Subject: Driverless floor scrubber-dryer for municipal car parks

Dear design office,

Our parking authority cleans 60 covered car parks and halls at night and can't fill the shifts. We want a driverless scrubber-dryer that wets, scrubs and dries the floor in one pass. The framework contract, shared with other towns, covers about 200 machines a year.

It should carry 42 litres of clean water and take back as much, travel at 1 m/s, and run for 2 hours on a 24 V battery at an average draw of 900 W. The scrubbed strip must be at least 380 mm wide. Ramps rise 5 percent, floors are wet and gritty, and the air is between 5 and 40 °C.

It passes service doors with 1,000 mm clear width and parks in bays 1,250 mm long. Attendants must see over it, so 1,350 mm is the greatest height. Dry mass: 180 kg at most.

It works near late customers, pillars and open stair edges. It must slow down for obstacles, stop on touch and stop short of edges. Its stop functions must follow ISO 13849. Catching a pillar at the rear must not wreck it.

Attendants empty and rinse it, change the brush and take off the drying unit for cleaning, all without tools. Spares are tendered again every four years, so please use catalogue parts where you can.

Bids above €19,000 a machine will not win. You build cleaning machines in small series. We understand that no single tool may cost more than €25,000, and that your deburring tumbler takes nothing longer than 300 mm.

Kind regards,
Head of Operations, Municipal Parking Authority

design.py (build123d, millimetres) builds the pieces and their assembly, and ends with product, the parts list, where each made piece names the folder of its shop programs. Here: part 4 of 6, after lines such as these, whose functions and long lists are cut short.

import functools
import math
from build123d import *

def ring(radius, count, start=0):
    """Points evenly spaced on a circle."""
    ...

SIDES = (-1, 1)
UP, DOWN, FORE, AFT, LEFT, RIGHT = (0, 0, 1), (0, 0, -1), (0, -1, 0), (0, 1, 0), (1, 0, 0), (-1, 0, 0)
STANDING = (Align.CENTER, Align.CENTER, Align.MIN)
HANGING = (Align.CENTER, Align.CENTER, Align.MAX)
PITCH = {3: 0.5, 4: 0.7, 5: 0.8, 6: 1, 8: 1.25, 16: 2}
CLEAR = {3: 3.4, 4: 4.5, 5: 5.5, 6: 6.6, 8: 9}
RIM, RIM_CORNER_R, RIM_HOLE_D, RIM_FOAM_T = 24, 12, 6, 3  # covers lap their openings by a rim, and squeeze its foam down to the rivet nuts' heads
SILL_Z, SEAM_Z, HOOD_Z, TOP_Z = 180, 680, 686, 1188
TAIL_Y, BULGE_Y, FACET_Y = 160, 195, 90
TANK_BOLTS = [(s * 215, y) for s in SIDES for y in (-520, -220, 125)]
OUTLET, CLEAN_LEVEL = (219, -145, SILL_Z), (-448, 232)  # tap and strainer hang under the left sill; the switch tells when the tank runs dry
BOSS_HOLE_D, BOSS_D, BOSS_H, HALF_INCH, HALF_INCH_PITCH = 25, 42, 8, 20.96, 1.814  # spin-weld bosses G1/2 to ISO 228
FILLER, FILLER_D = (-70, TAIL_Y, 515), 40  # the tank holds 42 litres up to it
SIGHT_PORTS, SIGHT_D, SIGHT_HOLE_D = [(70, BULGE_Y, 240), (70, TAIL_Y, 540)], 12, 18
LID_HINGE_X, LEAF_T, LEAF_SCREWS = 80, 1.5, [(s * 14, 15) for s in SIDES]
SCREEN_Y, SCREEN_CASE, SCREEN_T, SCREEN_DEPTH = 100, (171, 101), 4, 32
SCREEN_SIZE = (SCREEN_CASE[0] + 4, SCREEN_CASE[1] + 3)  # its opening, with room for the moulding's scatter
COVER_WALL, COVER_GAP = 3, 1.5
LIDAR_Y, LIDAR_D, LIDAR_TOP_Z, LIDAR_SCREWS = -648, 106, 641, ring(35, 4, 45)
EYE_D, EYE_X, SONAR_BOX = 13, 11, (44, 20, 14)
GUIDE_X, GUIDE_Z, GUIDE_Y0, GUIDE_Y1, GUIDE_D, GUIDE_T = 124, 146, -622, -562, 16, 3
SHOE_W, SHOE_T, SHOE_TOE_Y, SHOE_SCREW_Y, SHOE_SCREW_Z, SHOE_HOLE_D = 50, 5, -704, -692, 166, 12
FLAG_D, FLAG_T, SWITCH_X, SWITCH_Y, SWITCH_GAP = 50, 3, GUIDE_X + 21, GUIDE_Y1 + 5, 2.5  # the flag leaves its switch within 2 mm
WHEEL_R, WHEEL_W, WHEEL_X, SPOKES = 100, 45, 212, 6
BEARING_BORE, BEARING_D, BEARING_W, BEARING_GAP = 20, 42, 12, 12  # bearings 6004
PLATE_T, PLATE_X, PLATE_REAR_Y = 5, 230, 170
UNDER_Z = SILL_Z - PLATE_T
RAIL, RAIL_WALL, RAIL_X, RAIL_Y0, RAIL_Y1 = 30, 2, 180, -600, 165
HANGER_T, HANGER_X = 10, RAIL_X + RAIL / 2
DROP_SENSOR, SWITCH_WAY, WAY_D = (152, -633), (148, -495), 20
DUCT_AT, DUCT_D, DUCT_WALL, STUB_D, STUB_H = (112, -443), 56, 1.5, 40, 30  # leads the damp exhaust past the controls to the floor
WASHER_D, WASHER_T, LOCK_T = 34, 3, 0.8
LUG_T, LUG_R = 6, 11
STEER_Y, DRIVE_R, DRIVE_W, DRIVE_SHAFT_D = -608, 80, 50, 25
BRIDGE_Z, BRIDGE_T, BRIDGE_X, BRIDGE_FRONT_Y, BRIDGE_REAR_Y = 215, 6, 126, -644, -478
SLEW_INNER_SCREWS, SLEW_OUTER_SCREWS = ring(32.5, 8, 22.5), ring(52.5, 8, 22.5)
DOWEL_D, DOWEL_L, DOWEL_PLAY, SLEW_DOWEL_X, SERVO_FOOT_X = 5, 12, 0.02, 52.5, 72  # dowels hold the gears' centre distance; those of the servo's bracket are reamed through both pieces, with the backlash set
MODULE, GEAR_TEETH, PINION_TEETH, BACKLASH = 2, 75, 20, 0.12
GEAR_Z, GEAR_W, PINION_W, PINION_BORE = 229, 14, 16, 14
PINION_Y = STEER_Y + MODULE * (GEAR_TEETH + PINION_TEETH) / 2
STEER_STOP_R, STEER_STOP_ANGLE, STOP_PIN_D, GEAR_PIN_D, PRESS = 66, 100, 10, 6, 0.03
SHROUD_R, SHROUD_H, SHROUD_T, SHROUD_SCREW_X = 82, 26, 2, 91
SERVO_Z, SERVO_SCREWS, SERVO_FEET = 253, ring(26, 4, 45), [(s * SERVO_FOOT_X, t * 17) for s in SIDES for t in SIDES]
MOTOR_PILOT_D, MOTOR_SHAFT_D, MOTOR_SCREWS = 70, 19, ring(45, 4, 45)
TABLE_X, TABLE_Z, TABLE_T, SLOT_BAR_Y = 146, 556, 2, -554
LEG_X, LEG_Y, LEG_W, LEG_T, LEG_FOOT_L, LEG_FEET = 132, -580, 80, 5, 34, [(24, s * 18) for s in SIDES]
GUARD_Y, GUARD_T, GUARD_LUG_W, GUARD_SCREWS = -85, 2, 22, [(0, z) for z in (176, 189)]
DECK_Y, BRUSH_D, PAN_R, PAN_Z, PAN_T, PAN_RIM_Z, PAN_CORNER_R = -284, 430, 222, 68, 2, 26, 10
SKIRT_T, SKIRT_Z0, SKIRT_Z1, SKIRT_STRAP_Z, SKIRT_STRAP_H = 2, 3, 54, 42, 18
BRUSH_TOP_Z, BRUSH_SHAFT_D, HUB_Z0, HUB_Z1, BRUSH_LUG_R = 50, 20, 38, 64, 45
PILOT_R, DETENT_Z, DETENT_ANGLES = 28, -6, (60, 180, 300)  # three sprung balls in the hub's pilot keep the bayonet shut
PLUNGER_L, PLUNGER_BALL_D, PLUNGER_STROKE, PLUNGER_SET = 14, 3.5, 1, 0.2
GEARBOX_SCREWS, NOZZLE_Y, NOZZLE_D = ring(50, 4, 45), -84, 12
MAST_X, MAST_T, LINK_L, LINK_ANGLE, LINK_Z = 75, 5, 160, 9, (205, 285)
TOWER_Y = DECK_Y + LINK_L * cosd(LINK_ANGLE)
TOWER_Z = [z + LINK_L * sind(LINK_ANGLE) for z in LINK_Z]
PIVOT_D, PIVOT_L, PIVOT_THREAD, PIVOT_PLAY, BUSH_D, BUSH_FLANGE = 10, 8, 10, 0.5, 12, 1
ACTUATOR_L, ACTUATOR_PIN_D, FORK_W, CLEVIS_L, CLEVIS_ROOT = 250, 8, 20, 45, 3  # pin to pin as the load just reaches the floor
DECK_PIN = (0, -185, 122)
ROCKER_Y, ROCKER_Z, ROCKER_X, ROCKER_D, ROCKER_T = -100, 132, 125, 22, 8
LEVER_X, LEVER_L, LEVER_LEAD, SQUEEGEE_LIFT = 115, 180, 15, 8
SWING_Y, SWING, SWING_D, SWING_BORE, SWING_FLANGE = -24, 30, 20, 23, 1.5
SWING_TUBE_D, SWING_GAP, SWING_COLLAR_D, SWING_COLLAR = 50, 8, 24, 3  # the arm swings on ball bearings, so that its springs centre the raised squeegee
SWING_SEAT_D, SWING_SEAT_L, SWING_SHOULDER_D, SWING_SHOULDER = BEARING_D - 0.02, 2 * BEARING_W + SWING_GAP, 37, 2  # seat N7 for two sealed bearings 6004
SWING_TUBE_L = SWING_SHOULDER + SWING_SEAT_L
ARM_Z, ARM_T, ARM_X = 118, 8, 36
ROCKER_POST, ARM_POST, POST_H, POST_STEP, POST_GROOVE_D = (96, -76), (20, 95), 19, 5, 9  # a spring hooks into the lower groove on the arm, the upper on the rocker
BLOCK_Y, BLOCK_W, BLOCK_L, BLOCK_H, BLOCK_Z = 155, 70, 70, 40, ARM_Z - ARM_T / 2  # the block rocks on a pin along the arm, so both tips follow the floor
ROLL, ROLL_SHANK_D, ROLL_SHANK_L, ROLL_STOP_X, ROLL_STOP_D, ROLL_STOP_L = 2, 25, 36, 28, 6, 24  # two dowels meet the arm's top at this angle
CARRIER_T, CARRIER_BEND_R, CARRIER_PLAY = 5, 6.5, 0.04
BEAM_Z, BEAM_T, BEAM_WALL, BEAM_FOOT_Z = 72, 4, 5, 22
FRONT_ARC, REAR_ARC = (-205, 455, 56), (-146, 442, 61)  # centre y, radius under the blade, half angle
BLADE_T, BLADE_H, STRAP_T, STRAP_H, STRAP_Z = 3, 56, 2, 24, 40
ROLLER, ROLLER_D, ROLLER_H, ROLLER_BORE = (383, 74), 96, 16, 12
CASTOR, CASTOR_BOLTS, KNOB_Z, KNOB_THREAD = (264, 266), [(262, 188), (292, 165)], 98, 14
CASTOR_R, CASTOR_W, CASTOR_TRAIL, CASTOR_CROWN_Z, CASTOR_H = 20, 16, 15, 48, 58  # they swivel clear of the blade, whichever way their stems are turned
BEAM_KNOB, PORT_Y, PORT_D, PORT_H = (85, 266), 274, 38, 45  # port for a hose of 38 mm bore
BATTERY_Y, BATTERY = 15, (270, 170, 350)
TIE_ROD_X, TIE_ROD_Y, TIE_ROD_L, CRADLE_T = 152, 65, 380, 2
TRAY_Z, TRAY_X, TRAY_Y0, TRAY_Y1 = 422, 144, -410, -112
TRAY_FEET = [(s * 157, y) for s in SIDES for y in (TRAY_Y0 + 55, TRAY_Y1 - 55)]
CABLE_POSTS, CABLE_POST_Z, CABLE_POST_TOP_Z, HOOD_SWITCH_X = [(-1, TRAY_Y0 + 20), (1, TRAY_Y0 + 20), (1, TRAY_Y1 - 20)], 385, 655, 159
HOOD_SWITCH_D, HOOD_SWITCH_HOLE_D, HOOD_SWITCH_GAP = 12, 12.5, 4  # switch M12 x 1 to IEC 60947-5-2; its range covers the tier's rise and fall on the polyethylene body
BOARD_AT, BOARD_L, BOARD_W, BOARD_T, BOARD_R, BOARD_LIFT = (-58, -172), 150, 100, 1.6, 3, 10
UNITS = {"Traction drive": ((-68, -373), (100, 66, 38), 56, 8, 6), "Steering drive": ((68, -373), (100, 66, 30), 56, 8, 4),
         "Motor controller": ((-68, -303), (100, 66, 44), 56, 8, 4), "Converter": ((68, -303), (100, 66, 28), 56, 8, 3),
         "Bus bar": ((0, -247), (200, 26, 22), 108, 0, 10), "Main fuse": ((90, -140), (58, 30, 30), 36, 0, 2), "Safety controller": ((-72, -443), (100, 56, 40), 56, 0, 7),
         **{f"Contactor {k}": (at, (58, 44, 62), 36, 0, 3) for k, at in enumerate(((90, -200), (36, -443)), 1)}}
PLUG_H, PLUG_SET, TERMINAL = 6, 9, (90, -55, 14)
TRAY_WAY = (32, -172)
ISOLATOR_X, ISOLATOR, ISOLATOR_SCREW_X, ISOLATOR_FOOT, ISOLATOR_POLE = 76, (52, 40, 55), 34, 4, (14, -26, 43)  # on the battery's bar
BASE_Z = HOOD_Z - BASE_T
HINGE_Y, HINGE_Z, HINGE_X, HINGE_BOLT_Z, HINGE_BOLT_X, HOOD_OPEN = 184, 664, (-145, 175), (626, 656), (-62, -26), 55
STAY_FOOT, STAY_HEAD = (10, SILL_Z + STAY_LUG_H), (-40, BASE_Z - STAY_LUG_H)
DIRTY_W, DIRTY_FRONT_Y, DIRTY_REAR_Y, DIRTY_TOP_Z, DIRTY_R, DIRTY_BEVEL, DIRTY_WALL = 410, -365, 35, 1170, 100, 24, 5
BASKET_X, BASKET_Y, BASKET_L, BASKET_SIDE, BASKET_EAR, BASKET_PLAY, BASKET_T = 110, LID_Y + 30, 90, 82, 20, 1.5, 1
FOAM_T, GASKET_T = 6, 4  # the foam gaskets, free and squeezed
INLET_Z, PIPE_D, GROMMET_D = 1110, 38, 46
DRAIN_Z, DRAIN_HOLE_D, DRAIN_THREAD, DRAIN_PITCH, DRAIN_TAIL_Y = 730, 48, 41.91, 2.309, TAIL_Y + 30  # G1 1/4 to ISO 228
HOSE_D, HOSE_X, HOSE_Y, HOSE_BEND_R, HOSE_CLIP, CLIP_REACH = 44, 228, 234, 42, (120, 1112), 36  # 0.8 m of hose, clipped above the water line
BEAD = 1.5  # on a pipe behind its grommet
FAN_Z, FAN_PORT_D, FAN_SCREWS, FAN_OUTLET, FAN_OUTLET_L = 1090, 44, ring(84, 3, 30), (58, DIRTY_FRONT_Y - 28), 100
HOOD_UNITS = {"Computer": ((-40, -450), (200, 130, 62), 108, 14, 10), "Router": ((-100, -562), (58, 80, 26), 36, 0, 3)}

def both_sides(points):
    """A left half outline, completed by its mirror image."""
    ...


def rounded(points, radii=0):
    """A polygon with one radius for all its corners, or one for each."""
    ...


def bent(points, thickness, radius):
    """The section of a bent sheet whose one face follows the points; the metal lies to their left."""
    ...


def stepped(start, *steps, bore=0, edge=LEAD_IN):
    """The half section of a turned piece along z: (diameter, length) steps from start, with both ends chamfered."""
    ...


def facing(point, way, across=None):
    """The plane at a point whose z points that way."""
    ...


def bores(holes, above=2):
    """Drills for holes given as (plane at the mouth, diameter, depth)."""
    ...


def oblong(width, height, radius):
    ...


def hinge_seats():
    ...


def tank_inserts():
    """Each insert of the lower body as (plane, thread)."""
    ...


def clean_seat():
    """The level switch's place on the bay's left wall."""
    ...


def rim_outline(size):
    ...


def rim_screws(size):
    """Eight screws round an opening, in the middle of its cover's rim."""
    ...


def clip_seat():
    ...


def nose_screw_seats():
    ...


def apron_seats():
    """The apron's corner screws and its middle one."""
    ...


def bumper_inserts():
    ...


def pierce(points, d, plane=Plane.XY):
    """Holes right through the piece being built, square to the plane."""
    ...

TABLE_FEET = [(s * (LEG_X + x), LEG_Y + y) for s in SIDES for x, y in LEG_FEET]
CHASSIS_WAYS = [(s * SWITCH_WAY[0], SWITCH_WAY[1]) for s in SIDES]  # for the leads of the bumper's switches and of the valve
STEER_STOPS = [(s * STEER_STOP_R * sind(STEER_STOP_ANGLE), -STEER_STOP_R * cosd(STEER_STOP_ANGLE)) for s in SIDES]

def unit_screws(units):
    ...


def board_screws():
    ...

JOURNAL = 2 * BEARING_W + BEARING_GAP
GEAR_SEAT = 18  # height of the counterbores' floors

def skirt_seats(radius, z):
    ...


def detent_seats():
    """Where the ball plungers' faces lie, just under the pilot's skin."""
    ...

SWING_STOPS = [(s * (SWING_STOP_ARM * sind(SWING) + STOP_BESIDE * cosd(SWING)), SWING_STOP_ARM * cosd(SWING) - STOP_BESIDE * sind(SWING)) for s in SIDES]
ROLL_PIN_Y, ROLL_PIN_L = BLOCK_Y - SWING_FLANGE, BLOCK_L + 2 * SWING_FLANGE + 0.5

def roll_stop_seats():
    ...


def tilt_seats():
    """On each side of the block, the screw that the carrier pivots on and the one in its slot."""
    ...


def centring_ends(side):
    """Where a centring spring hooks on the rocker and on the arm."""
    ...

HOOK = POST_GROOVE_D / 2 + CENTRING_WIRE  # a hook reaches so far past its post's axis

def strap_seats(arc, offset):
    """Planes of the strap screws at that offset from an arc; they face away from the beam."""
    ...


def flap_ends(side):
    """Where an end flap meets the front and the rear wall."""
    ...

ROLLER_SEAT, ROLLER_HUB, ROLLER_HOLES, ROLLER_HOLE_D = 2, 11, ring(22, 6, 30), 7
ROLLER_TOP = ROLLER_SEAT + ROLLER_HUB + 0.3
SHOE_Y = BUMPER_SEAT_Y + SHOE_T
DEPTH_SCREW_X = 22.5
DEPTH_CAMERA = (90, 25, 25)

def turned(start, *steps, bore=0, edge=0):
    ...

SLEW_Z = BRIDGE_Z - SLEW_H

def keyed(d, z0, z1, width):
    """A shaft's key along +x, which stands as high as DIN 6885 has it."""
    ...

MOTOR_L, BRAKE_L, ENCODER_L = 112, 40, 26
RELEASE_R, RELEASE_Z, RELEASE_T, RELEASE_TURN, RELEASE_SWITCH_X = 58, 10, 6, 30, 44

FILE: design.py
def make_traction_brake():
    """z = 0 stands on the motor. The switch on its side opens as soon as the release lever leaves its rest."""
    with BuildPart() as brake:
        revolve(stepped(0, (74, RELEASE_Z), (62, RELEASE_T), (74, BRAKE_L - RELEASE_Z - RELEASE_T), bore=15.05, edge=1), Axis.Z)
        with Locations((RELEASE_SWITCH_X, 0, BRAKE_L)):
            Box(18, 14, BRAKE_L - RELEASE_Z - RELEASE_T, align=HANGING)
    return brake.part


def make_release_lever():
    """Its cam ring lifts the brake without power; a hand reaches its grip through the nose's open top."""
    with BuildPart() as lever:
        with BuildSketch(Plane.XY.offset(RELEASE_Z + 0.05)):
            Circle(37)
            SlotCenterPoint((0, RELEASE_R / 2), (0, RELEASE_R), 14)
            Circle(31.05, mode=Mode.SUBTRACT)
        extrude(amount=RELEASE_T - 0.1)
        with Locations((0, RELEASE_R, RELEASE_Z + 1)):
            Cylinder(6, 72, align=STANDING)
    return lever.part


def make_traction_rotor():
    with BuildPart() as rotor:
        revolve(stepped(-35, (MOTOR_SHAFT_D - 0.02, 32), (20, 23.5), (44, 69), (15, MOTOR_L - 90 + BRAKE_L), edge=0), Axis.Z)
        add(keyed(MOTOR_SHAFT_D, -33, -10, 6))
    return rotor.part


def make_steering_servo():
    """A 40 mm servo on a 60 mm planetary reducer; z = 0 is its face."""
    with BuildPart() as servo:
        revolve(stepped(-3, (40, 3), (60, 58), edge=0), Axis.Z)
        extrude(Plane.XY.offset(58) * oblong(60, 60, 6), amount=20)
        extrude(Plane.XY.offset(78) * oblong(40, 40, 5), amount=95)
        revolve(stepped(-3, (17.05, 30), edge=0), Axis.Z, mode=Mode.SUBTRACT)
        add(bores([(facing((x, y, 0), DOWN), 5, 10) for x, y in SERVO_SCREWS], 0), mode=Mode.SUBTRACT)
    return servo.part


def output_shaft(d, length, collar, reach, key, tap):
    """A gearmotor's keyed shaft below z = 0, its collar, and the tapped hole in its end."""
    with BuildPart(mode=Mode.PRIVATE) as shaft:
        revolve(stepped(-length, (d, length), (collar, reach)), Axis.Z)
        add(keyed(d, 1.5 - length, -1.5, key))
        add(bores([(facing((0, 0, -length), DOWN), tap, 2.3 * tap)]), mode=Mode.SUBTRACT)
    return shaft.part


BRUSH_MOTOR_H = 252


def make_brush_motor():
    """z = 0 is its flange."""
    with BuildPart() as motor:
        revolve(stepped(-MAST_T, (50, MAST_T), (126, 70), (112, 8), (106, BRUSH_MOTOR_H - 92), (90, 14), edge=1), Axis.Z)
        revolve(stepped(-MAST_T, (28.05, 50), edge=0), Axis.Z, mode=Mode.SUBTRACT)
        add(bores([(facing((x, y, 0), DOWN), 8, 18) for x, y in GEARBOX_SCREWS], 0), mode=Mode.SUBTRACT)
    return motor.part


BRUSH_TWIST = 26


def make_brush():
    """z = 0 is the top of its block; three keyholes twist onto the lugs until the hub's balls drop into the dimples of its bore."""
    with BuildPart() as brush:
        r = BRUSH_D / 2
        revolve(Plane.XZ * rounded([(PILOT_R + 0.2, 0), (PILOT_R + 0.2, -18), (100, -18), (100, -BRUSH_TOP_Z), (r, -BRUSH_TOP_Z), (r - 12, -18), (r - 8, -18), (r - 8, 0)]), Axis.Z)
        chamfer(brush.edges().group_by(Axis.Z)[-1].sort_by(SortBy.RADIUS)[0], 1.5)
        with Locations(*[plane.offset(PLUNGER_STROKE - PLUNGER_BALL_D / 2) for plane in detent_seats()]):
            Sphere(PLUNGER_BALL_D / 2, mode=Mode.SUBTRACT)
        for start in (0, 120, 240):
            track = Edge.make_circle(BRUSH_LUG_R, start_angle=start, end_angle=start + BRUSH_TWIST)
            for width, top in ((PIVOT_D + 0.2, 0), (17, 0.1 - PIVOT_L)):
                with BuildSketch(Plane.XY.offset(top)):
                    SlotArc(track, width)
                extrude(amount=-20, mode=Mode.SUBTRACT)
        add(pierce(ring(BRUSH_LUG_R, 3, BRUSH_TWIST), 17.4), mode=Mode.SUBTRACT)
        add(pierce(ring(-NOZZLE_Y, 12), 18), mode=Mode.SUBTRACT)  # the solution runs through these
    return brush.part


def fork(z, way, depth, length):
    """An actuator's forked end round its pin at that height; the depth of its slot and its length count from the pin."""
    with BuildPart(mode=Mode.PRIVATE) as end:
        with Locations((0, 0, z - way * (length - 10) / 2)):
            Box(FORK_W, 18, length + 10)
        with Locations((0, 0, z)):
            Box(LUG_T + 1, 20, 2 * depth, mode=Mode.SUBTRACT)
            Cylinder(ACTUATOR_PIN_D / 2, 30, rotation=(0, 90, 0), mode=Mode.SUBTRACT)
    return end.part


def make_actuator_case():
    """The rear pin lies along x at the origin, the rod runs out along +z."""
    with BuildPart() as case:
        add(fork(0, -1, 15, 19))
        with BuildSketch(Plane.XY.offset(18)), Locations((0, 20)):
            SlotCenterToCenter(40, 40, rotation=90)
        extrude(amount=26)
        with Locations((0, 0, 44)):
            Cylinder(15, 106, align=STANDING)
        with Locations((0, 40, 44)):
            Cylinder(19, 68, align=STANDING)
        with Locations((0, 0, 28)):
            Cylinder(10.03, 130, align=STANDING, mode=Mode.SUBTRACT)
    return case.part


def make_actuator_rod():
    with BuildPart() as rod:
        with Locations((0, 0, 82)):
            Cylinder(10, ACTUATOR_L - CLEVIS_L - CLEVIS_ROOT - 82, align=STANDING)
        add(fork(ACTUATOR_L, 1, CLEVIS_L, CLEVIS_L + CLEVIS_ROOT))
    return rod.part


SQUEEGEE_STROKE = ACTUATOR_L - (Vector(-LEVER_LEAD, LEVER_L).rotate(Axis.Z, SQUEEGEE_LIFT) - Vector(-LEVER_LEAD - ACTUATOR_L, LEVER_L)).length


def stay_length(opening):
    head = Vector(STAY_HEAD[0] - HINGE_Y, STAY_HEAD[1] - HINGE_Z).rotate(Axis.Z, -opening) + Vector(HINGE_Y, HINGE_Z)
    return (head - Vector(*STAY_FOOT)).length


STAY_L, STAY_STROKE = stay_length(0), stay_length(HOOD_OPEN) - stay_length(0)


def eye(z):
    return Pos(0, 0, z) * Rot(0, 90, 0) * turned(-3.75, (20, 7.5), bore=PIVOT_D)


def make_stay_tube():
    """Its eye lies along x at the origin; the piston runs between the ends of its bore."""
    with BuildPart() as tube:
        add(eye(0))
        revolve(stepped(8, (7, 12), (18, STAY_L - 46), edge=0), Axis.Z)
        revolve(stepped(32, (15, STAY_STROKE + 10), (8.05, STAY_L), edge=0), Axis.Z, mode=Mode.SUBTRACT)
    return tube.part


def make_stay_rod():
    with BuildPart() as rod:
        revolve(stepped(32, (14.95, 10), (8, STAY_L - 62), (7, 12), edge=0), Axis.Z)
        add(eye(STAY_L))
    return rod.part


def make_castor_stem():
    """The swivel's head with the M8 stem that sets the blades' height; z = 0 is the floor."""
    return turned(CASTOR_CROWN_Z, (30, CASTOR_H - CASTOR_CROWN_Z - 4), (14, 4), (8, KNOB_Z + KNOB_THREAD - CASTOR_H), edge=0.6)


def make_castor_fork():
    """It turns under the stem's head, and its axle trails; z = 0 is the floor."""
    half, foot = CASTOR_W / 2 + 2.5, CASTOR_R - 7
    with BuildPart() as castor:
        extrude(Plane.XZ * bent([(half, foot), (half, CASTOR_CROWN_Z), (-half, CASTOR_CROWN_Z), (-half, foot)], 2, 2), amount=30, both=True)
        side = [(CASTOR_TRAIL - 7, foot), (CASTOR_TRAIL + 8, foot), (15, CASTOR_CROWN_Z), (-15, CASTOR_CROWN_Z), (-15, CASTOR_CROWN_Z - 6)]
        extrude(Plane.YZ * rounded(side, [5, 5, 0, 0, 0]), amount=half, both=True, mode=Mode.INTERSECT)
        with Locations((0, CASTOR_TRAIL, CASTOR_R)):
            Cylinder(3, 2 * half - 2, rotation=(0, 90, 0))
    return castor.part


# ---------------------------------------------------------------- bought electrics and plumbing
def make_unit(name):
    """A cased unit on a 3 mm foot with holes for M4; its fins and its row of plugs are on top."""
    _, (length, width, height), half, fins, plugs = {**UNITS, **HOOD_UNITS}[name]
    with BuildPart() as case:
        extrude(oblong(2 * half + 12, width, 3), amount=3)
        extrude(oblong(length, width, 3), amount=height)
        if fins:
            with Locations((0, 2 * PLUG_SET, height)), GridLocations(length / (fins + 1), 0, fins, 1):
                Box(length / (fins + 1) / 2, width, 6, align=HANGING, mode=Mode.SUBTRACT)
        with Locations((0, PLUG_SET - width / 2, height)), GridLocations(length / plugs, 0, plugs, 1):
            Box(14, 12, PLUG_H, align=STANDING)
        add(pierce(pair(half), CLEAR[4]), mode=Mode.SUBTRACT)
    return case.part


def pair(half):
    return [(-half, 0), (half, 0)]


def make_battery():
    with BuildPart() as battery:
        extrude(oblong(*BATTERY[:2], 8), amount=BATTERY[2])
        with Locations(*[(s * TERMINAL[0], TERMINAL[1], BATTERY[2]) for s in SIDES]):
            Cylinder(11, TERMINAL[2], align=STANDING)
    return battery.part


def make_isolator():
    """Its covered poles face forward, and its handle is on top."""
    length, width, height = ISOLATOR
    x, y, z = ISOLATOR_POLE
    with BuildPart() as isolator:
        extrude(oblong(2 * ISOLATOR_SCREW_X + 12, width, 6), amount=ISOLATOR_FOOT)
        extrude(oblong(length, width, 4), amount=height)
        with Locations(*[facing((s * x, y, z), AFT) for s in SIDES]):
            Cylinder(7, 8, align=STANDING)
        with Locations((0, 0, height)):
            Cylinder(14, 6, align=STANDING)
        extrude(Plane.XY.offset(height) * oblong(44, 10, 5), amount=22)
        add(pierce(pair(ISOLATOR_SCREW_X), CLEAR[4]), mode=Mode.SUBTRACT)
    return isolator.part


def make_lidar():
    height = LIDAR_TOP_Z - TABLE_Z
    with BuildPart() as lidar:
        revolve(stepped(0, (LIDAR_D, 22), (LIDAR_D - 4, height - 40), (LIDAR_D, 18), edge=3), Axis.Z)
        add(bores([(facing((x, y, 0), DOWN), 4, 9) for x, y in LIDAR_SCREWS]), mode=Mode.SUBTRACT)
    return lidar.part


def make_sonar():
    """z = 0 is the front of its case; the two eyes stand out of it."""
    with BuildPart() as sonar:
        Box(*SONAR_BOX, align=HANGING)
        with Locations(*[(s * EYE_X, 0) for s in SIDES]):
            Cylinder(EYE_D / 2 - 0.2, 3, align=STANDING)
    return sonar.part


def make_depth_camera():
    """z = 0 is its front."""
    with BuildPart() as camera:
        extrude(oblong(*DEPTH_CAMERA[:2], 8), amount=-DEPTH_CAMERA[2])
        add(bores([(facing((s * DEPTH_SCREW_X, 0, -DEPTH_CAMERA[2]), DOWN), 4, 8) for s in SIDES]), mode=Mode.SUBTRACT)
        with Locations((-28, 0), (0, 0), (28, 0)):
            Cylinder(5, 1, align=HANGING, mode=Mode.SUBTRACT)
    return camera.part


def make_top_camera():
    """z = 0 is the front of its case."""
    with BuildPart() as camera:
        extrude(oblong(22, 22, 2), amount=-14)
        Cylinder(8, 2.5, align=STANDING)
    return camera.part


def make_aerial():
    with BuildPart() as aerial:
        with Locations((0, -40, 0)):
            Box(24, 104, 10, align=STANDING)
        Hole(2)
    return aerial.part


def make_screen():
    """z = 0 is the face of its aluminium flange."""
    with BuildPart() as screen:
        extrude(rim_outline(SCREEN_SIZE), amount=-SCREEN_T)
        chamfer(screen.edges().group_by(Axis.Z)[-1], 2)
        extrude(oblong(*SCREEN_CASE, 6), amount=-SCREEN_DEPTH)
        add(pierce(rim_screws(SCREEN_SIZE), RIM_HOLE_D), mode=Mode.SUBTRACT)
    return screen.part


def make_panel_device(head_d, head_h):
    """A 22 mm device; z = 0 bears on the wall."""
    return turned(-44, (20, 24), (22, 20), (29, 6), (head_d - 14, 5), (head_d, head_h), edge=1)


def make_leaf(side):
    """Half a butt hinge: the pin lies along x at the origin, the leaf toward that side."""
    with BuildPart() as leaf:
        with Locations((0, side * 13, -3)):
            Box(44, 19, LEAF_T, align=STANDING)
        for x, width in [(0, 19.6)] if side > 0 else [(-16, 12), (16, 12)]:
            with Locations((x, 0, 0)):
                Cylinder(3, width, rotation=(0, 90, 0))
            with Locations((x, side * 2.5, -3)):
                Box(width, 5, LEAF_T, align=STANDING)
        Cylinder(1.5 + 0.03 * (side > 0), 44, rotation=(0, 90, 0), mode=Mode.SUBTRACT if side > 0 else Mode.ADD)
        add(pierce([(x, side * y) for x, y in LEAF_SCREWS], 4.2), mode=Mode.SUBTRACT)
    return leaf.part


FAN_L = 112


def make_fan_case():
    """z = 0 lies on its gasket; the outlet points to -y."""
    with BuildPart() as fan:
        revolve(stepped(0, (145, 56), (96, FAN_L - 56), edge=3), Axis.Z)
        for x, y in FAN_SCREWS:
            with Locations((x, y, -GASKET_T)):
                Cylinder(8, GASKET_T + 6, align=STANDING)
            with Locations((x * 0.9, y * 0.9, 0)):
                Cylinder(9, 6, align=STANDING)
        outlet = facing((FAN_OUTLET[0], 0, DIRTY_FRONT_Y - GASKET_T - FAN_OUTLET[1]), FORE)
        with Locations(outlet):
            Cylinder(STUB_D / 2, FAN_OUTLET_L, align=STANDING)
            Cylinder(STUB_D / 2 - 3, FAN_OUTLET_L, align=STANDING, mode=Mode.SUBTRACT)
        revolve(stepped(0, (FAN_PORT_D, 6), (136, 40), (12.05, 50), edge=0), Axis.Z, mode=Mode.SUBTRACT)
        add(pierce(FAN_SCREWS, CLEAR[6]), mode=Mode.SUBTRACT)
    return fan.part


def make_impeller():
    with BuildPart() as impeller:
        revolve(stepped(30, (124, 2), (12, 63), edge=0), Axis.Z)
        with Locations((0, 0, 12)), PolarLocations(42, 9), Locations(Rot(0, 0, 35)):
            Box(44, 1.5, 18, align=STANDING)
    return impeller.part


def pipe(points, d, wall, radius):
    with BuildPart(mode=Mode.PRIVATE) as piece:
        with BuildLine() as path:
            FilletPolyline(*points, radius=radius)
        with BuildSketch(facing(points[0], Vector(points[1]) - Vector(points[0]))):
            Circle(d / 2)
            Circle(d / 2 - wall, mode=Mode.SUBTRACT)
        sweep(path=path.line)
    return piece.part


def bead(point, d, height=BEAD):
    """The barb of a pipe that runs forward from that point."""
    return facing(point, FORE).location * Solid.revolve(Plane.XZ * rounded([(d / 2 - 1, 0), (d / 2 + height, 0), (d / 2 - 1, 6)]), 360, Axis.Z)


def make_exhaust_hose():
    top = FAN_Z - FAN_OUTLET_L + 20
    return pipe([(*FAN_OUTLET, top), (*FAN_OUTLET, top - 85), (*DUCT_AT, HOOD_Z + 115), (*DUCT_AT, HOOD_Z + 6)], STUB_D + 8, 4.75, 60)


def make_inlet_elbow():
    with BuildPart() as elbow:
        add(pipe([(0, BASKET_Y + BASKET_L / 2 + 4, 0), (0, PORT_Y, 0), (0, PORT_Y, -80)], PIPE_D, 2, 45))
        add(bead((0, DIRTY_REAR_Y - 10, 0), PIPE_D))
    return elbow.part


def make_drain_tail():
    """z = 0 bears on the tank's boss; it passes through the shell, and is driven by a hexagon in its mouth."""
    length = DRAIN_TAIL_Y - DIRTY_REAR_Y - BOSS_H
    with BuildPart() as tail:
        revolve(stepped(-12, (DRAIN_THREAD, 12), (DRAIN_THREAD + 2, 3), (PIPE_D, length - 3), bore=PIPE_D - 8), Axis.Z)
        with BuildSketch(Plane.XY.offset(length)):
            RegularPolygon(PIPE_D / 2 - 1.5, 6)
        extrude(amount=-8, mode=Mode.SUBTRACT)
    return tail.part


def make_drain_hose():
    """It runs round the handle and lies in its clip; taken down, it reaches the floor."""
    _, y, z = clip_seat().offset(CLIP_REACH).origin
    end = (HOSE_CLIP[0] - 70, y, z)
    with BuildPart() as hose:
        add(pipe([(0, TAIL_Y + 4, DRAIN_Z), (0, HOSE_Y, DRAIN_Z), (HOSE_X, HOSE_Y, DRAIN_Z), (HOSE_X, y, z), end], HOSE_D, (HOSE_D - PIPE_D) / 2 + 0.5, HOSE_BEND_R))
        with Locations(facing(end, RIGHT)):
            Cylinder(HOSE_D / 2 + 3, 30)
    return hose.part


def make_hose_clamp():
    with BuildPart() as clamp:
        revolve(stepped(0, (HOSE_D + 1, 9), bore=HOSE_D - 0.6, edge=0), Axis.Z)
        with Locations((0, -HOSE_D / 2 - 4, 0)):
            Box(20, 8, 9, align=STANDING)
    return clamp.part


def make_hose_clip():
    """z = 0 bears on the shell; the hose lies along x."""
    with BuildPart() as clip:
        with BuildSketch(Plane.YZ):
            Rectangle(16, CLIP_REACH, align=(Align.CENTER, Align.MIN))
            with Locations((0, CLIP_REACH)):
                Circle(HOSE_D / 2 + 3)
                Circle(HOSE_D / 2 - 0.3, mode=Mode.SUBTRACT)
                Rectangle(HOSE_D - 8, HOSE_D, align=(Align.CENTER, Align.MIN), mode=Mode.SUBTRACT)
        extrude(amount=8, both=True)
        with Locations((0, 0, CLIP_REACH)):
            CounterBoreHole(CLEAR[4] / 2, 4.5, CLIP_REACH - 2)
    return clip.part


TAP_PORT, VALVE_L, BARB_L, COIL_AT = Plane((0, 26, 22), LEFT, AFT), 44, 20, (28, 0, 22)


def make_water_tap():
    """z = 0 bears on the tank's boss; both ports are G1/2. With its bowl screwed off it drains the tank."""
    with BuildPart() as tap:
        revolve(stepped(-12, (HALF_INCH, 12), (32, 40), (40, 52), edge=1), Axis.Z)
        with Locations(TAP_PORT):
            Cylinder(14, 26, align=HANGING)
        with Locations((22, 0, 14)):
            Box(14, 30, 8)
        revolve(stepped(-12, (12, 56), (34, 44), edge=0), Axis.Z, mode=Mode.SUBTRACT)
        add(bores([(TAP_PORT, HALF_INCH, 14), (TAP_PORT, 10, 26)]), mode=Mode.SUBTRACT)
    return tap.part


def make_water_valve():
    with BuildPart() as valve:
        revolve(stepped(-12, (HALF_INCH, 12), (28, VALVE_L), (9, BARB_L)), Axis.Z)
        with Locations(COIL_AT):
            Box(32, 26, 30)
        Hole(3)
    return valve.part


LEVEL_AF, LEVEL_H = 24, 12


def make_level_switch():
    """z = 0 bears on its boss; its prism stands in the tank, and its lead leaves by a flat."""
    with BuildPart() as switch:
        with BuildSketch():
            RegularPolygon(LEVEL_AF / 2, 6, major_radius=False)
        extrude(amount=LEVEL_H)
        Cylinder(HALF_INCH / 2, 12, align=HANGING)
        Cone(2, 9, 24, align=HANGING)
    return switch.part


NOZZLE_Z, NOZZLE_L = 14, 26


def make_water_nozzle():
    """A bulkhead elbow; z = 0 bears on the pan, and its barb points to -y."""
    with BuildPart() as nozzle:
        revolve(stepped(-10, (NOZZLE_D, 10), (17, 5), (12, NOZZLE_Z + 1)), Axis.Z)
        with Locations(facing((0, 0, NOZZLE_Z), FORE)):
            Cylinder(4.5, NOZZLE_L, align=STANDING)
            Cylinder(3, NOZZLE_L, align=STANDING, mode=Mode.SUBTRACT)
        with Locations((0, 0, NOZZLE_Z + 3.5)):
            Cylinder(3.5, 30, align=HANGING, mode=Mode.SUBTRACT)
    return nozzle.part


def make_filler():
    with BuildPart() as filler:
        add(pipe([(0, -12, 0), (0, 42, 0), (0, 42, 42)], FILLER_D, 3, 28))
        with Locations(facing((0, 0, 0), AFT)):
            add(turned(0, (FILLER_D + 16, 4), bore=FILLER_D - 2))
        with Locations((0, 42, 40)):
            Cylinder(FILLER_D / 2 + 6, 16, align=STANDING)
    return filler.part


def make_sight_tube():
    (x, y0, z0), (_, y1, z1) = SIGHT_PORTS
    with BuildPart() as sight:
        add(pipe([(x, y0 - 16, z0), (x, y0 + 18, z0), (x, y0 + 18, z1), (x, y1 - 16, z1)], SIGHT_D, 2, 12))
        add([bead((x, y - 9, z), SIGHT_D, 0.8) for _, y, z in SIGHT_PORTS])
    return sight.part


# ---------------------------------------------------------------- where each copy goes
COPIES, BODIES = {}, {"frame": []}


def fit(piece, body, *places):
    """Enters copies of a piece on a body, and gives their names."""
    names = []
    for place in places or [Pos()]:
        COPIES.setdefault(piece, []).append(place.location if isinstance(place, Plane) else place)
        names.append(f"{piece}-{len(COPIES[piece])}")
    BODIES.setdefault(body, []).extend(names)
    return names


def fit_inserts(body, inserts):
    return [fit(f"Insert M{thread}", body, plane)[0] for plane, thread in inserts]


def place_of(name):
    piece, _, number = name.rpartition("-")
    return COPIES[piece][int(number) - 1]


def placed(piece, shape):
    return [place * shape for place in COPIES[piece]]


def on(points, z, way=UP, centre=(0, 0)):
    """Planes at these points of a level face."""
    return [facing((centre[0] + x, centre[1] + y, z), way) for x, y in points]


def behind_screws(names, grip):
    """The places of their nuts."""
    return [place_of(name) * Pos(0, 0, -grip) * Rot(180, 0, 0) for name in names]


def put(names, way=UP, travel=400):
    return [{"put": list(names), "from": list(way), "travel": travel}]


def each(names, axis=UP, travel=40):
    """Steps that bring copies in along one of their own axes."""
    ways = {}
    for name in names:
        ways.setdefault(tuple(round(v, 4) + 0 for v in Plane(place_of(name)).from_local_coords(axis) - place_of(name).position), []).append(name)
    return [step for way, copies in ways.items() for step in put(copies, way, travel)]


def group(name, *steps, **way):
    return [{"group": name, "steps": [step for part in steps for step in part]}, {"put": ["@" + name], **way}]


def joined(kind, names, others):
    """Joins each copy to its own partner, or all to one."""
    return [[name, other, kind] for name, other in zip(names, others * len(names))]


def hinge(name, parent, at, axis=LEFT, **more):
    return {"name": name, "type": "hinge", "on": parent, "moves": name, "at": list(at), "axis": list(axis), **more}


def slide(name, parent, at, axis, span, **more):
    return {"name": name, "type": "slide", "on": parent, "moves": name, "at": list(at), "axis": list(axis), "range": list(span), **more}


def tapped(plane, d, depth, male=False, pitch=None):
    return {"male": male, "d": d, "pitch": pitch or PITCH[d], "from": list(plane.origin), "to": list(plane.offset(-depth).origin)}


def made(name, material, finish, **more):
    return {name: {"folder": name.lower().replace(" ", "_"), "material": material, "finish": finish, **more}}


def bought(name, article, finish=None, grams=None, material=None, **more):
    given = {"finish": finish, "grams": grams, "material": material}
    return {name: {"bought": article, **{key: value for key, value in given.items() if value}, **more}}


if __name__ == "__main__":
    # Screws that have no lock nut or lock washer are set with thread locker.

    # Chassis weldment
    chassis = fit("Chassis plate", "frame")
    rails = fit("Rail", "frame", *[Pos(s * RAIL_X, RAIL_Y1, UNDER_Z - RAIL / 2) for s in SIDES])
    axle_hangers = fit("Axle hanger", "frame", *[Pos(s * (HANGER_X + HANGER_T / 2), 0, WHEEL_R) for s in SIDES])
    rocker_hangers = fit("Rocker hanger", "frame", *[Pos(s * (ROCKER_X + PIVOT_PLAY + BUSH_FLANGE + LUG_T / 2), ROCKER_Y, ROCKER_Z) for s in SIDES])
    guides = fit("Bumper guide", "frame", *[Pos(s * GUIDE_X, (GUIDE_Y0 + GUIDE_Y1) / 2, GUIDE_Z) * Rot(0, 0, 90 - 90 * s) for s in SIDES])
    bridge = fit("Drive bridge", "frame")
    *corner_screws, middle_screw = apron_seats()
    apron_tab = fit("Apron tab", "frame", middle_screw.offset(-COVER_WALL))
    tower = fit("Link tower", "frame")
    deck_anchor = Vector(DECK_PIN) + Vector(0, 0, ACTUATOR_L)

    lever_pin = Vector(LEVER_X, ROCKER_Y - LEVER_LEAD, ROCKER_Z + LEVER_L)
    lever_anchor = lever_pin - Vector(0, ACTUATOR_L, 0)
    tower_lug = fit("Tower lug", "frame", Pos(deck_anchor))
    actuator_post = fit("Actuator post", "frame", Pos(lever_anchor))
    cradle = fit("Battery cradle", "frame", Pos(0, BATTERY_Y, SILL_Z))
    duct = fit("Exhaust duct", "frame", Pos(*DUCT_AT, SILL_Z))

    # Rear wheels
    WHEELS = ("right wheel", "left wheel")
    hubs = [facing((s * WHEEL_X, 0, WHEEL_R), (s, 0, 0)) for s in SIDES]
    second = BEARING_W + BEARING_GAP
    axles = fit("Stub axle", "frame", *hubs)
    axle_nuts = fit("Lock nut M16", "frame", *[facing((s * HANGER_X, 0, WHEEL_R), (-s, 0, 0)) for s in SIDES])
    inner_rings = [fit("Bearing inner ring", "frame", hub, hub.offset(second)) for hub in hubs]
    outer_rings = [fit("Bearing outer ring", body, hub, hub.offset(second)) for body, hub in zip(WHEELS, hubs)]
    spacers = fit("Bearing spacer", "frame", *[hub.offset(BEARING_W) for hub in hubs])
    rims = [fit("Wheel rim", body, hub)[0] for body, hub in zip(WHEELS, hubs)]
    tyres = [fit("Wheel tyre", body, hub)[0] for body, hub in zip(WHEELS, hubs)]
    wheel_washers = fit("End washer", "frame", *[hub.offset(JOURNAL) for hub in hubs])
    wheel_screws = fit("Button screw M8x16", "frame", *[hub.offset(JOURNAL + WASHER_T) for hub in hubs])

    # Steered drive wheel
    STEER, PINION = (0, STEER_Y), (0, PINION_Y)
    kingpin, axle = Pos(*STEER), facing((*STEER, DRIVE_R), LEFT, DOWN)
    gear_top, bridge_top, pinion_z = GEAR_Z + GEAR_W, BRIDGE_Z + BRIDGE_T, GEAR_Z - 1
    stop_pins = fit("Dowel 10x18", "frame", *on(STEER_STOPS, BRIDGE_Z - 6, centre=STEER))
    dowels = fit("Dowel 5x12", "frame", *on(pair(SLEW_DOWEL_X), bridge_top, DOWN, STEER), *on(pair(SERVO_FOOT_X), BRIDGE_Z, centre=PINION))
    slew_outer = fit("Slewing outer ring", "frame", Pos(*STEER, SLEW_Z))
    slew_inner = fit("Slewing inner ring", "steering", Pos(*STEER, SLEW_Z))
    slew_screws = fit("Cap screw M5x16", "frame", *on(SLEW_OUTER_SCREWS, bridge_top, centre=STEER))
    ring_gear = fit("Ring gear", "steering", Pos(*STEER, BRIDGE_Z))
    gear_pin = fit("Dowel 6x16", "steering", Pos(0, STEER_Y - STEER_STOP_R, bridge_top + 2))
    gear_screws = fit("Cap screw M5x40", "steering", *on(SLEW_INNER_SCREWS, BRIDGE_Z + GEAR_SEAT, centre=STEER))
    reducer = fit("Reducer housing", "steering", kingpin)
    reducer_input = fit("Reducer input", "traction rotor", kingpin)
    lay_shaft = fit("Reducer lay shaft", "lay shaft", kingpin)
    reducer_output = fit("Reducer output", "traction", kingpin)
    drive_wheel = fit("Drive wheel", "traction", axle)
    wheel_end = facing((-DRIVE_W / 2, STEER_Y, DRIVE_R), RIGHT)
    drive_washer = fit("End washer", "traction", wheel_end)
    drive_lock = fit("Lock washer M8", "traction", wheel_end.offset(WASHER_T))
    drive_screw = fit("Button screw M8x16", "traction", wheel_end.offset(WASHER_T + LOCK_T))
    guard = fit("Wheel guard", "steering", Pos(0, STEER_Y + GUARD_Y))
    guard_screws = fit("Button screw M5x12", "steering", *[facing((x, STEER_Y + GUARD_Y - GUARD_T, z), FORE) for x, z in GUARD_SCREWS])
    motor = fit("Traction motor", "steering", Pos(*STEER, gear_top))
    rotor = fit("Traction rotor", "traction rotor", Pos(*STEER, gear_top))
    brake = fit("Traction brake", "steering", Pos(*STEER, gear_top + MOTOR_L))
    release = fit("Release lever", "brake release", Pos(*STEER, gear_top + MOTOR_L))
    encoder = fit("Traction encoder", "steering", Pos(*STEER, gear_top + MOTOR_L + BRAKE_L))
    motor_screws = fit("Cap screw M6x20", "steering", *on(MOTOR_SCREWS, gear_top + 8, centre=STEER))
    mesh = Rot(0, 0, 90 / PINION_TEETH)
    servo_bracket = fit("Servo bracket", "frame", Pos(*PINION, bridge_top))
    servo = fit("Steering servo", "frame", Pos(*PINION, SERVO_Z))
    servo_shaft = fit("Steering shaft", "pinion", Pos(*PINION, pinion_z + PINION_W) * mesh)
    pinion = fit("Pinion", "pinion", Pos(*PINION, pinion_z) * mesh)
    pinion_washer = fit("Wide washer M6", "pinion", *on([PINION], pinion_z, DOWN))
    pinion_lock = fit("Lock washer M6", "pinion", *on([PINION], pinion_z - 1.6, DOWN))
    pinion_screw = fit("Button screw M6x12", "pinion", *on([PINION], pinion_z - 1.6 - LOCK_T, DOWN))
    shroud = fit("Gear shroud", "frame", Pos(*STEER, bridge_top))
    shroud_screws = fit("Button screw M5x10", "frame", *on(pair(SHROUD_SCREW_X), bridge_top + 3, centre=STEER))
    servo_screws = fit("Button screw M5x10", "frame", *on(SERVO_SCREWS, SERVO_Z - 3, DOWN, PINION))
    servo_feet = fit("Cap screw M6x10", "frame", *on(SERVO_FEET, bridge_top + 3, centre=PINION))

    # Brush deck on its four links
    DECK = (0, DECK_Y)
    pan = fit("Deck pan", "deck", Pos(*DECK, PAN_Z))
    skirt = fit("Splash skirt", "deck", Pos(*DECK))
    skirt_strap = fit("Skirt strap", "deck", Pos(*DECK))
    skirt_screws = fit("Button screw M4x12", "deck", *[Pos(*DECK) * plane.location for plane in skirt_seats(PAN_R + SKIRT_T + STRAP_T, SKIRT_STRAP_Z)])
    skirt_nuts = fit("Lock nut M4", "deck", *behind_screws(skirt_screws, STRAP_T + SKIRT_T + PAN_T))
    mast = fit("Motor plate", "deck", Pos(*DECK, PAN_Z))
    cheeks = fit("Mast cheek", "deck", *[Pos(s * (MAST_X - MAST_T / 2), DECK_Y) for s in SIDES])
    deck_lug = fit("Deck lug", "deck", Pos(DECK_PIN))
    brush_motor = fit("Brush motor", "deck", Pos(*DECK, PAN_Z + MAST_T))
    gearbox_screws = fit("Button screw M8x20", "deck", *on(GEARBOX_SCREWS, PAN_Z - PAN_T, DOWN, DECK))
    nozzle = fit("Water nozzle", "deck", Pos(0, DECK_Y + NOZZLE_Y, PAN_Z) * Rot(0, 0, 90))
    nozzle_nut = fit("Nozzle nut", "deck", *on([(0, NOZZLE_Y)], PAN_Z - PAN_T, DOWN, DECK))
    brush_shaft = fit("Brush shaft", "brush", Pos(*DECK, HUB_Z1))
    brush_hub = fit("Brush hub", "brush", Pos(*DECK, BRUSH_TOP_Z))
    hub_washer = fit("End washer", "brush", *on([DECK], HUB_Z0, DOWN))
    hub_lock = fit("Lock washer M8", "brush", *on([DECK], HUB_Z0 - WASHER_T, DOWN))
    hub_screw = fit("Button screw M8x16", "brush", *on([DECK], HUB_Z0 - WASHER_T - LOCK_T, DOWN))
    brush_lugs = fit("Shoulder screw", "brush", *on(ring(BRUSH_LUG_R, 3), BRUSH_TOP_Z, DOWN, DECK))
    plungers = fit("Ball plunger", "brush", *[Pos(*DECK, BRUSH_TOP_Z) * plane.location for plane in detent_seats()])
    brush = fit("Disc brush", "brush", Pos(*DECK, BRUSH_TOP_Z))
    LINKS = [(f"{level} {side} link", s, z0, z1) for level, z0, z1 in zip(("lower", "upper"), LINK_Z, TOWER_Z) for side, s in zip(("right", "left"), SIDES)]
    link_x = MAST_X + PIVOT_PLAY + BUSH_FLANGE
    links = [fit("Deck link", body, Pos(s * (link_x + LUG_T / 2), DECK_Y, z0) * Rot(LINK_ANGLE, 0, 0))[0] for body, s, z0, z1 in LINKS]
    link_bushes = [fit("Pivot bush", body, *[facing((s * link_x, y, z), (-s, 0, 0)) for y, z in ((DECK_Y, z0), (TOWER_Y, z1))]) for body, s, z0, z1 in LINKS]
    mast_pivots = fit("Shoulder screw", "deck", *[facing((s * MAST_X, DECK_Y, z0), (s, 0, 0)) for _, s, z0, _ in LINKS])
    tower_pivots = fit("Shoulder screw", "frame", *[facing((s * MAST_X, TOWER_Y, z1), (s, 0, 0)) for _, s, _, z1 in LINKS])
    pivot_nuts = fit("Thin nut M8", "deck", *behind_screws(mast_pivots, MAST_T)) + fit("Thin nut M8", "frame", *behind_screws(tower_pivots, MAST_T))

    # The two lift actuators, with their pins
    deck_ram, squeegee_ram = facing(deck_anchor, DOWN, RIGHT), facing(lever_anchor, AFT, RIGHT)
    deck_actuator = fit("Actuator case", "deck actuator", deck_ram) + fit("Actuator rod", "deck lift", deck_ram)
    squeegee_actuator = fit("Actuator case", "squeegee actuator", squeegee_ram) + fit("Actuator rod", "squeegee lift", squeegee_ram)
    pin_heads = [(body, facing(point + Vector(FORK_W / 2, 0, 0), LEFT, way)) for body, point, way in
                 (("deck actuator", deck_anchor, UP), ("deck lift", Vector(DECK_PIN), AFT), ("squeegee actuator", lever_anchor, DOWN), ("squeegee lift", lever_pin, DOWN))]
    actuator_pins = [fit("Actuator pin", body, head)[0] for body, head in pin_heads]
    pin_clips = [fit("Clip 6", body, head.offset(-FORK_W - 0.95))[0] for body, head in pin_heads]

    # Squeegee rocker, arm and beam
    PIVOT, tube_z = (0, SWING_Y), ARM_Z + SWING_COLLAR - SWING_SHOULDER
    tube_top = tube_z + SWING_TUBE_L
    rocker_shaft = fit("Rocker shaft", "rocker", facing((0, ROCKER_Y, ROCKER_Z), LEFT))
    rocker_plate = fit("Rocker plate", "rocker", Pos(*PIVOT, ROCKER_Z))
    lever = fit("Rocker lever", "rocker", Pos(LEVER_X, ROCKER_Y, ROCKER_Z))
    swing_tube = fit("Swing tube", "rocker", Pos(*PIVOT, tube_z))
    swing_seats = [Pos(*PIVOT, z) for z in (tube_z + SWING_SHOULDER, tube_top - BEARING_W)]
    swing_outers = fit("Bearing outer ring", "rocker", *swing_seats)
    swing_stops = fit("Swing stop", "rocker", *on(SWING_STOPS, ARM_Z - ARM_T, centre=PIVOT))
    rocker_posts = fit("Spring post", "rocker", *[Pos(s * ROCKER_POST[0], ROCKER_POST[1], ROCKER_Z + ROCKER_T / 2) for s in SIDES])
    rocker_bushes = fit("Pivot bush", "frame", *[facing((s * (ROCKER_X + PIVOT_PLAY + BUSH_FLANGE), ROCKER_Y, ROCKER_Z), (-s, 0, 0)) for s in SIDES])
    rocker_pivots = fit("Shoulder screw", "rocker", *[facing((s * ROCKER_X, ROCKER_Y, ROCKER_Z), (s, 0, 0)) for s in SIDES])
    SQUEEGEE, BLOCK, BEAM = "squeegee swing", "squeegee roll", "squeegee pitch"
    arm = fit("Squeegee arm", SQUEEGEE, Pos(*PIVOT))
    swing_pin = fit("Swing pin", SQUEEGEE, Pos(*PIVOT, ARM_Z))
    swing_inners = fit("Bearing inner ring", SQUEEGEE, *swing_seats)
    swing_spacer = fit("Swing spacer", SQUEEGEE, Pos(*PIVOT, ARM_Z + SWING_COLLAR + BEARING_W))
    swing_washer = fit("End washer", SQUEEGEE, Pos(*PIVOT, tube_top))
    swing_lock = fit("Lock washer M8", SQUEEGEE, Pos(*PIVOT, tube_top + WASHER_T))
    swing_screw = fit("Button screw M8x16", SQUEEGEE, Pos(*PIVOT, tube_top + WASHER_T + LOCK_T))
    arm_posts = fit("Spring post", SQUEEGEE, *[Pos(s * ARM_POST[0], ARM_POST[1], ARM_Z) for s in SIDES])
    spring_lines = [facing(a, b - a).offset(-HOOK) for a, b in map(centring_ends, SIDES)]
    centring_springs = fit("Centring spring", "rocker", *spring_lines)
    roll_axis = facing((0, BLOCK_Y, BLOCK_Z), AFT)
    roll_end = roll_axis.offset(ROLL_PIN_L - SWING_FLANGE)
    roll_pin = fit("Roll pin", SQUEEGEE, roll_axis.offset(-SWING_FLANGE))
    roll_washer = fit("End washer", SQUEEGEE, roll_end)
    roll_lock = fit("Lock washer M8", SQUEEGEE, roll_end.offset(WASHER_T))
    roll_screw = fit("Button screw M8x16", SQUEEGEE, roll_end.offset(WASHER_T + LOCK_T))
    block = fit("Roll block", BLOCK)
    roll_bushes = fit("Swing bush", BLOCK, facing(roll_axis.origin, FORE), roll_axis.offset(BLOCK_L))
    roll_stops = fit("Dowel 6x24", BLOCK, *[plane.offset(-ROLL_STOP_L / 2) for plane in roll_stop_seats()])
    cheek_seats = [plane.offset(CARRIER_PLAY + CARRIER_T) for plane in tilt_seats()]
    tilt_washers = fit("Stainless washer M8", BLOCK, *cheek_seats)
    tilt_screws = fit("Hex screw M8x20", BLOCK, *[plane.offset(1.6) for plane in cheek_seats])
    carrier = fit("Beam carrier", BEAM)
    beam = fit("Beam plate", BEAM)
    walls = fit("Front wall", BEAM) + fit("Rear wall", BEAM)
    blades = fit("Front blade", BEAM) + fit("Rear blade", BEAM)
    straps = fit("Front strap", BEAM) + fit("Rear strap", BEAM)
    strap_screws = fit("Button screw M5x10", BEAM, *strap_seats(FRONT_ARC, BLADE_T + STRAP_T)) + fit("Wing screw", BEAM, *strap_seats(REAR_ARC, BLADE_T + STRAP_T))
    flaps = fit("End flap", BEAM, *[Plane((a + b) / 2, b - a, (b - a).cross(Vector(UP))) for a, b in map(flap_ends, SIDES)])
    port = fit("Hose port", BEAM, Pos(0, PORT_Y, BEAM_Z))
    port_cuff = fit("Hose cuff", BEAM, Pos(0, PORT_Y, BEAM_Z + PORT_H - 25))
    beam_knobs = fit("Beam knob", BEAM, *[Pos(s * BEAM_KNOB[0], BEAM_KNOB[1], BEAM_Z + CARRIER_T) for s in SIDES])
    beam_nuts = fit("Nut M8", BEAM, *behind_screws(beam_knobs, CARRIER_T + BEAM_T))
    ROLLERS, SWIVELS, CASTORS = ([f"{side} {name}" for side in ("right", "left")] for name in ("roller", "swivel", "castor"))
    roller_at, castor_at = [(s * ROLLER[0], ROLLER[1]) for s in SIDES], [(s * CASTOR[0], CASTOR[1]) for s in SIDES]
    roller_stubs = fit("Roller stub", BEAM, *on(roller_at, BEAM_Z))
    rollers = [fit("Guard roller", body, Pos(*at, BEAM_Z + ROLLER_SEAT))[0] for body, at in zip(ROLLERS, roller_at)]
    roller_washers = fit("Roller washer", BEAM, *on(roller_at, BEAM_Z + ROLLER_TOP))
    roller_nuts = fit("Dome nut M6", BEAM, *on(roller_at, BEAM_Z + ROLLER_TOP + 1.6))
    castor_axles = [facing((x, y + CASTOR_TRAIL, CASTOR_R), LEFT) for x, y in castor_at]
    castors = [fit("Castor stem", BEAM, Pos(*at)) + fit("Castor fork", swivel, Pos(*at)) + fit("Castor wheel", wheel, plane) for at, swivel, wheel, plane in zip(castor_at, SWIVELS, CASTORS, castor_axles)]
    castor_brackets = fit("Castor bracket", BEAM, *[Pos(0, 0, BEAM_Z + BEAM_T / 2) * Rot(0, 90 - 90 * s, 0) for s in SIDES])
    castor_bolts = fit("Cap screw M6x10", BEAM, *on(both_sides(CASTOR_BOLTS), BEAM_Z + BEAM_T))
    castor_nuts = fit("Castor nut", BEAM, *on(castor_at, BEAM_Z + BEAM_T))
    knob_nuts = fit("Thin nut M8", BEAM, *on(castor_at, KNOB_Z, DOWN))
    castor_knobs = fit("Castor knob", BEAM, *on(castor_at, KNOB_Z))

    # Bumper
    guide_seats = [facing((s * GUIDE_X, SHOE_Y, GUIDE_Z), AFT) for s in SIDES]
    flag_seats = [facing((s * GUIDE_X, SWITCH_Y + SWITCH_GAP, GUIDE_Z), AFT) for s in SIDES]
    bumper = fit("Bumper", "bumper")
    bumper_nuts = fit_inserts("bumper", bumper_inserts())
    shoes = fit("Bumper shoe", "bumper", *[Pos(s * GUIDE_X, 0) for s in SIDES])
    shoe_screws = fit("Button screw M6x16", "bumper", *[plane.offset(SHOE_T) for plane, _ in bumper_inserts()])
    bumper_pins = fit("Bumper pin", "bumper", *guide_seats)
    bumper_springs = fit("Bumper spring", "bumper", *guide_seats)
    bumper_clips = fit("Clip 12", "bumper", *[facing((s * GUIDE_X, GUIDE_Y1, GUIDE_Z), AFT, UP) for s in SIDES])
    flags = fit("Switch flag", "bumper", *flag_seats)
    flag_screws = fit("Button screw M6x12", "bumper", *[plane.offset(FLAG_T) for plane in flag_seats])
    bumper_switches = fit("Proximity switch", "frame", *[facing((s * SWITCH_X, SWITCH_Y, GUIDE_Z), FORE) for s in SIDES])
    drop_sensors = fit("Drop sensor", "frame", *[Pos(s * DROP_SENSOR[0], DROP_SENSOR[1], UNDER_Z - 20) for s in SIDES])
    sensor_nuts = fit("Sensor nut", "frame", *[facing((s * SWITCH_X, GUIDE_Y1, GUIDE_Z), AFT) for s in SIDES], *on([(s * DROP_SENSOR[0], DROP_SENSOR[1]) for s in SIDES], SILL_Z))
    counter_nuts = fit("Sensor nut", "frame", *behind_screws(sensor_nuts[:2], GUIDE_T), *behind_screws(sensor_nuts[2:], PLATE_T))

    # Battery and controls
    battery = fit("Battery", "frame", Pos(0, BATTERY_Y, SILL_Z + CRADLE_T))
    battery_top = SILL_Z + CRADLE_T + BATTERY[2]
    battery_bar = fit("Battery bar", "frame", Pos(0, TIE_ROD_Y, battery_top))
    isolator_seat = Plane((ISOLATOR_X, TIE_ROD_Y, battery_top + PLATE_T))
    isolator = fit("Isolator", "frame", isolator_seat)
    isolator_screws = fit("Button screw M4x8", "frame", *on(pair(ISOLATOR_SCREW_X), battery_top + PLATE_T + ISOLATOR_FOOT, centre=(ISOLATOR_X, TIE_ROD_Y)))
    tie_rods = fit("Tie rod", "frame", *on(pair(TIE_ROD_X), UNDER_Z - 9 + TIE_ROD_L, centre=(0, TIE_ROD_Y)))
    tie_nuts = fit("Lock nut M6", "frame", *on(pair(TIE_ROD_X), battery_top + PLATE_T, centre=(0, TIE_ROD_Y)))
    tie_feet = fit("Lock nut M6", "frame", *on(pair(TIE_ROD_X), UNDER_Z, DOWN, (0, TIE_ROD_Y)))
    chassis_grommets = fit("Chassis grommet", "frame", *on(CHASSIS_WAYS, SILL_Z))
    tray_grommet = fit("Tray grommet", "frame", *on([TRAY_WAY], TRAY_Z))
    tray = fit("Control tray", "frame", Pos(0, 0, SILL_Z))
    cable_posts = fit("Cable post", "frame", *[Pos(s * TRAY_X, y) * Rot(0, 0, 90 - 90 * s) for s, y in CABLE_POSTS])
    HOOD_SWITCH = (HOOD_SWITCH_X, CABLE_POSTS[1][1])
    hood_switch = fit("Proximity switch M12", "frame", *on([HOOD_SWITCH], BASE_Z - HOOD_SWITCH_GAP, DOWN))
    switch_nuts = fit("Sensor nut M12", "frame", *on([HOOD_SWITCH], CABLE_POST_TOP_Z), *on([HOOD_SWITCH], CABLE_POST_TOP_Z - 2, DOWN))
    tray_nuts = fit("Clinch nut M4", "frame", *on(unit_screws(UNITS), TRAY_Z - 2, DOWN))
    tray_screws = fit("Button screw M5x8", "frame", *on(TRAY_FEET, SILL_Z + 2))
    standoffs = fit("Standoff", "frame", *on(board_screws(), TRAY_Z - 2))
    board_z = TRAY_Z - 2 + BOARD_LIFT
    board = fit("Control board", "frame", Pos(*BOARD_AT, board_z))
    board_fixings = fit("Button screw M3x6", "frame", *on(board_screws(), board_z + BOARD_T))
    modules = [fit(name.rstrip(" 12"), "frame", Pos(*at, TRAY_Z))[0] for name, (at, *_) in UNITS.items()]
    module_fixings = fit("Button screw M4x8", "frame", *on(unit_screws(UNITS), TRAY_Z + 3))

    # Lower body with its plumbing
    tank = fit("Solution tank", "frame")
    tank_nuts = fit_inserts("frame", tank_inserts())
    tank_washers = fit("Washer M8", "frame", *on(TANK_BOLTS, UNDER_Z, DOWN))
    tank_screws = fit("Button screw M8x16", "frame", *on(TANK_BOLTS, UNDER_Z - 1.6, DOWN))
    outlet, clean_port = facing(OUTLET, DOWN), clean_seat()
    valve_seat = Plane(outlet.offset(BOSS_H).location * TAP_PORT.location)
    tank_boss = fit("Tank boss", "frame", outlet, clean_port)
    clean_switch = fit("Level switch", "frame", clean_port.offset(BOSS_H))
    tap = fit("Water tap", "frame", outlet.offset(BOSS_H))
    valve = fit("Water valve", "frame", valve_seat)
    filler = fit("Filler neck", "frame", Pos(FILLER))
    sight_grommets = fit("Sight grommet", "frame", *[facing(point, AFT) for point in SIGHT_PORTS])
    sight_tube = fit("Sight tube", "frame")
    hinge_brackets = fit("Hinge bracket", "frame", *[Pos(x, 0) for x in HINGE_X])
    hinge_screws = fit("Button screw M8x16", "frame", *[plane.offset(PLATE_T) for plane in hinge_seats()])

    # Nose and apron with their sensors
    table = fit("Lidar table", "frame", Pos(0, 0, TABLE_Z))
    table_legs = fit("Table leg", "frame", *[Pos(s * LEG_X, LEG_Y, SILL_Z) * Rot(0, 0, 90 - 90 * s) for s in SIDES])
    table_screws = fit("Button screw M5x12", "frame", *on(TABLE_FEET, SILL_Z + LEG_T))
    slot_bar = fit("Slot bar", "frame")
    sonar_bracket = fit("Sonar bracket", "frame")
    nose_nut = fit("Clinch nut M4", "frame", nose_screw_seats()[2].offset(-COVER_WALL - 2).location * Rot(180, 0, 0))
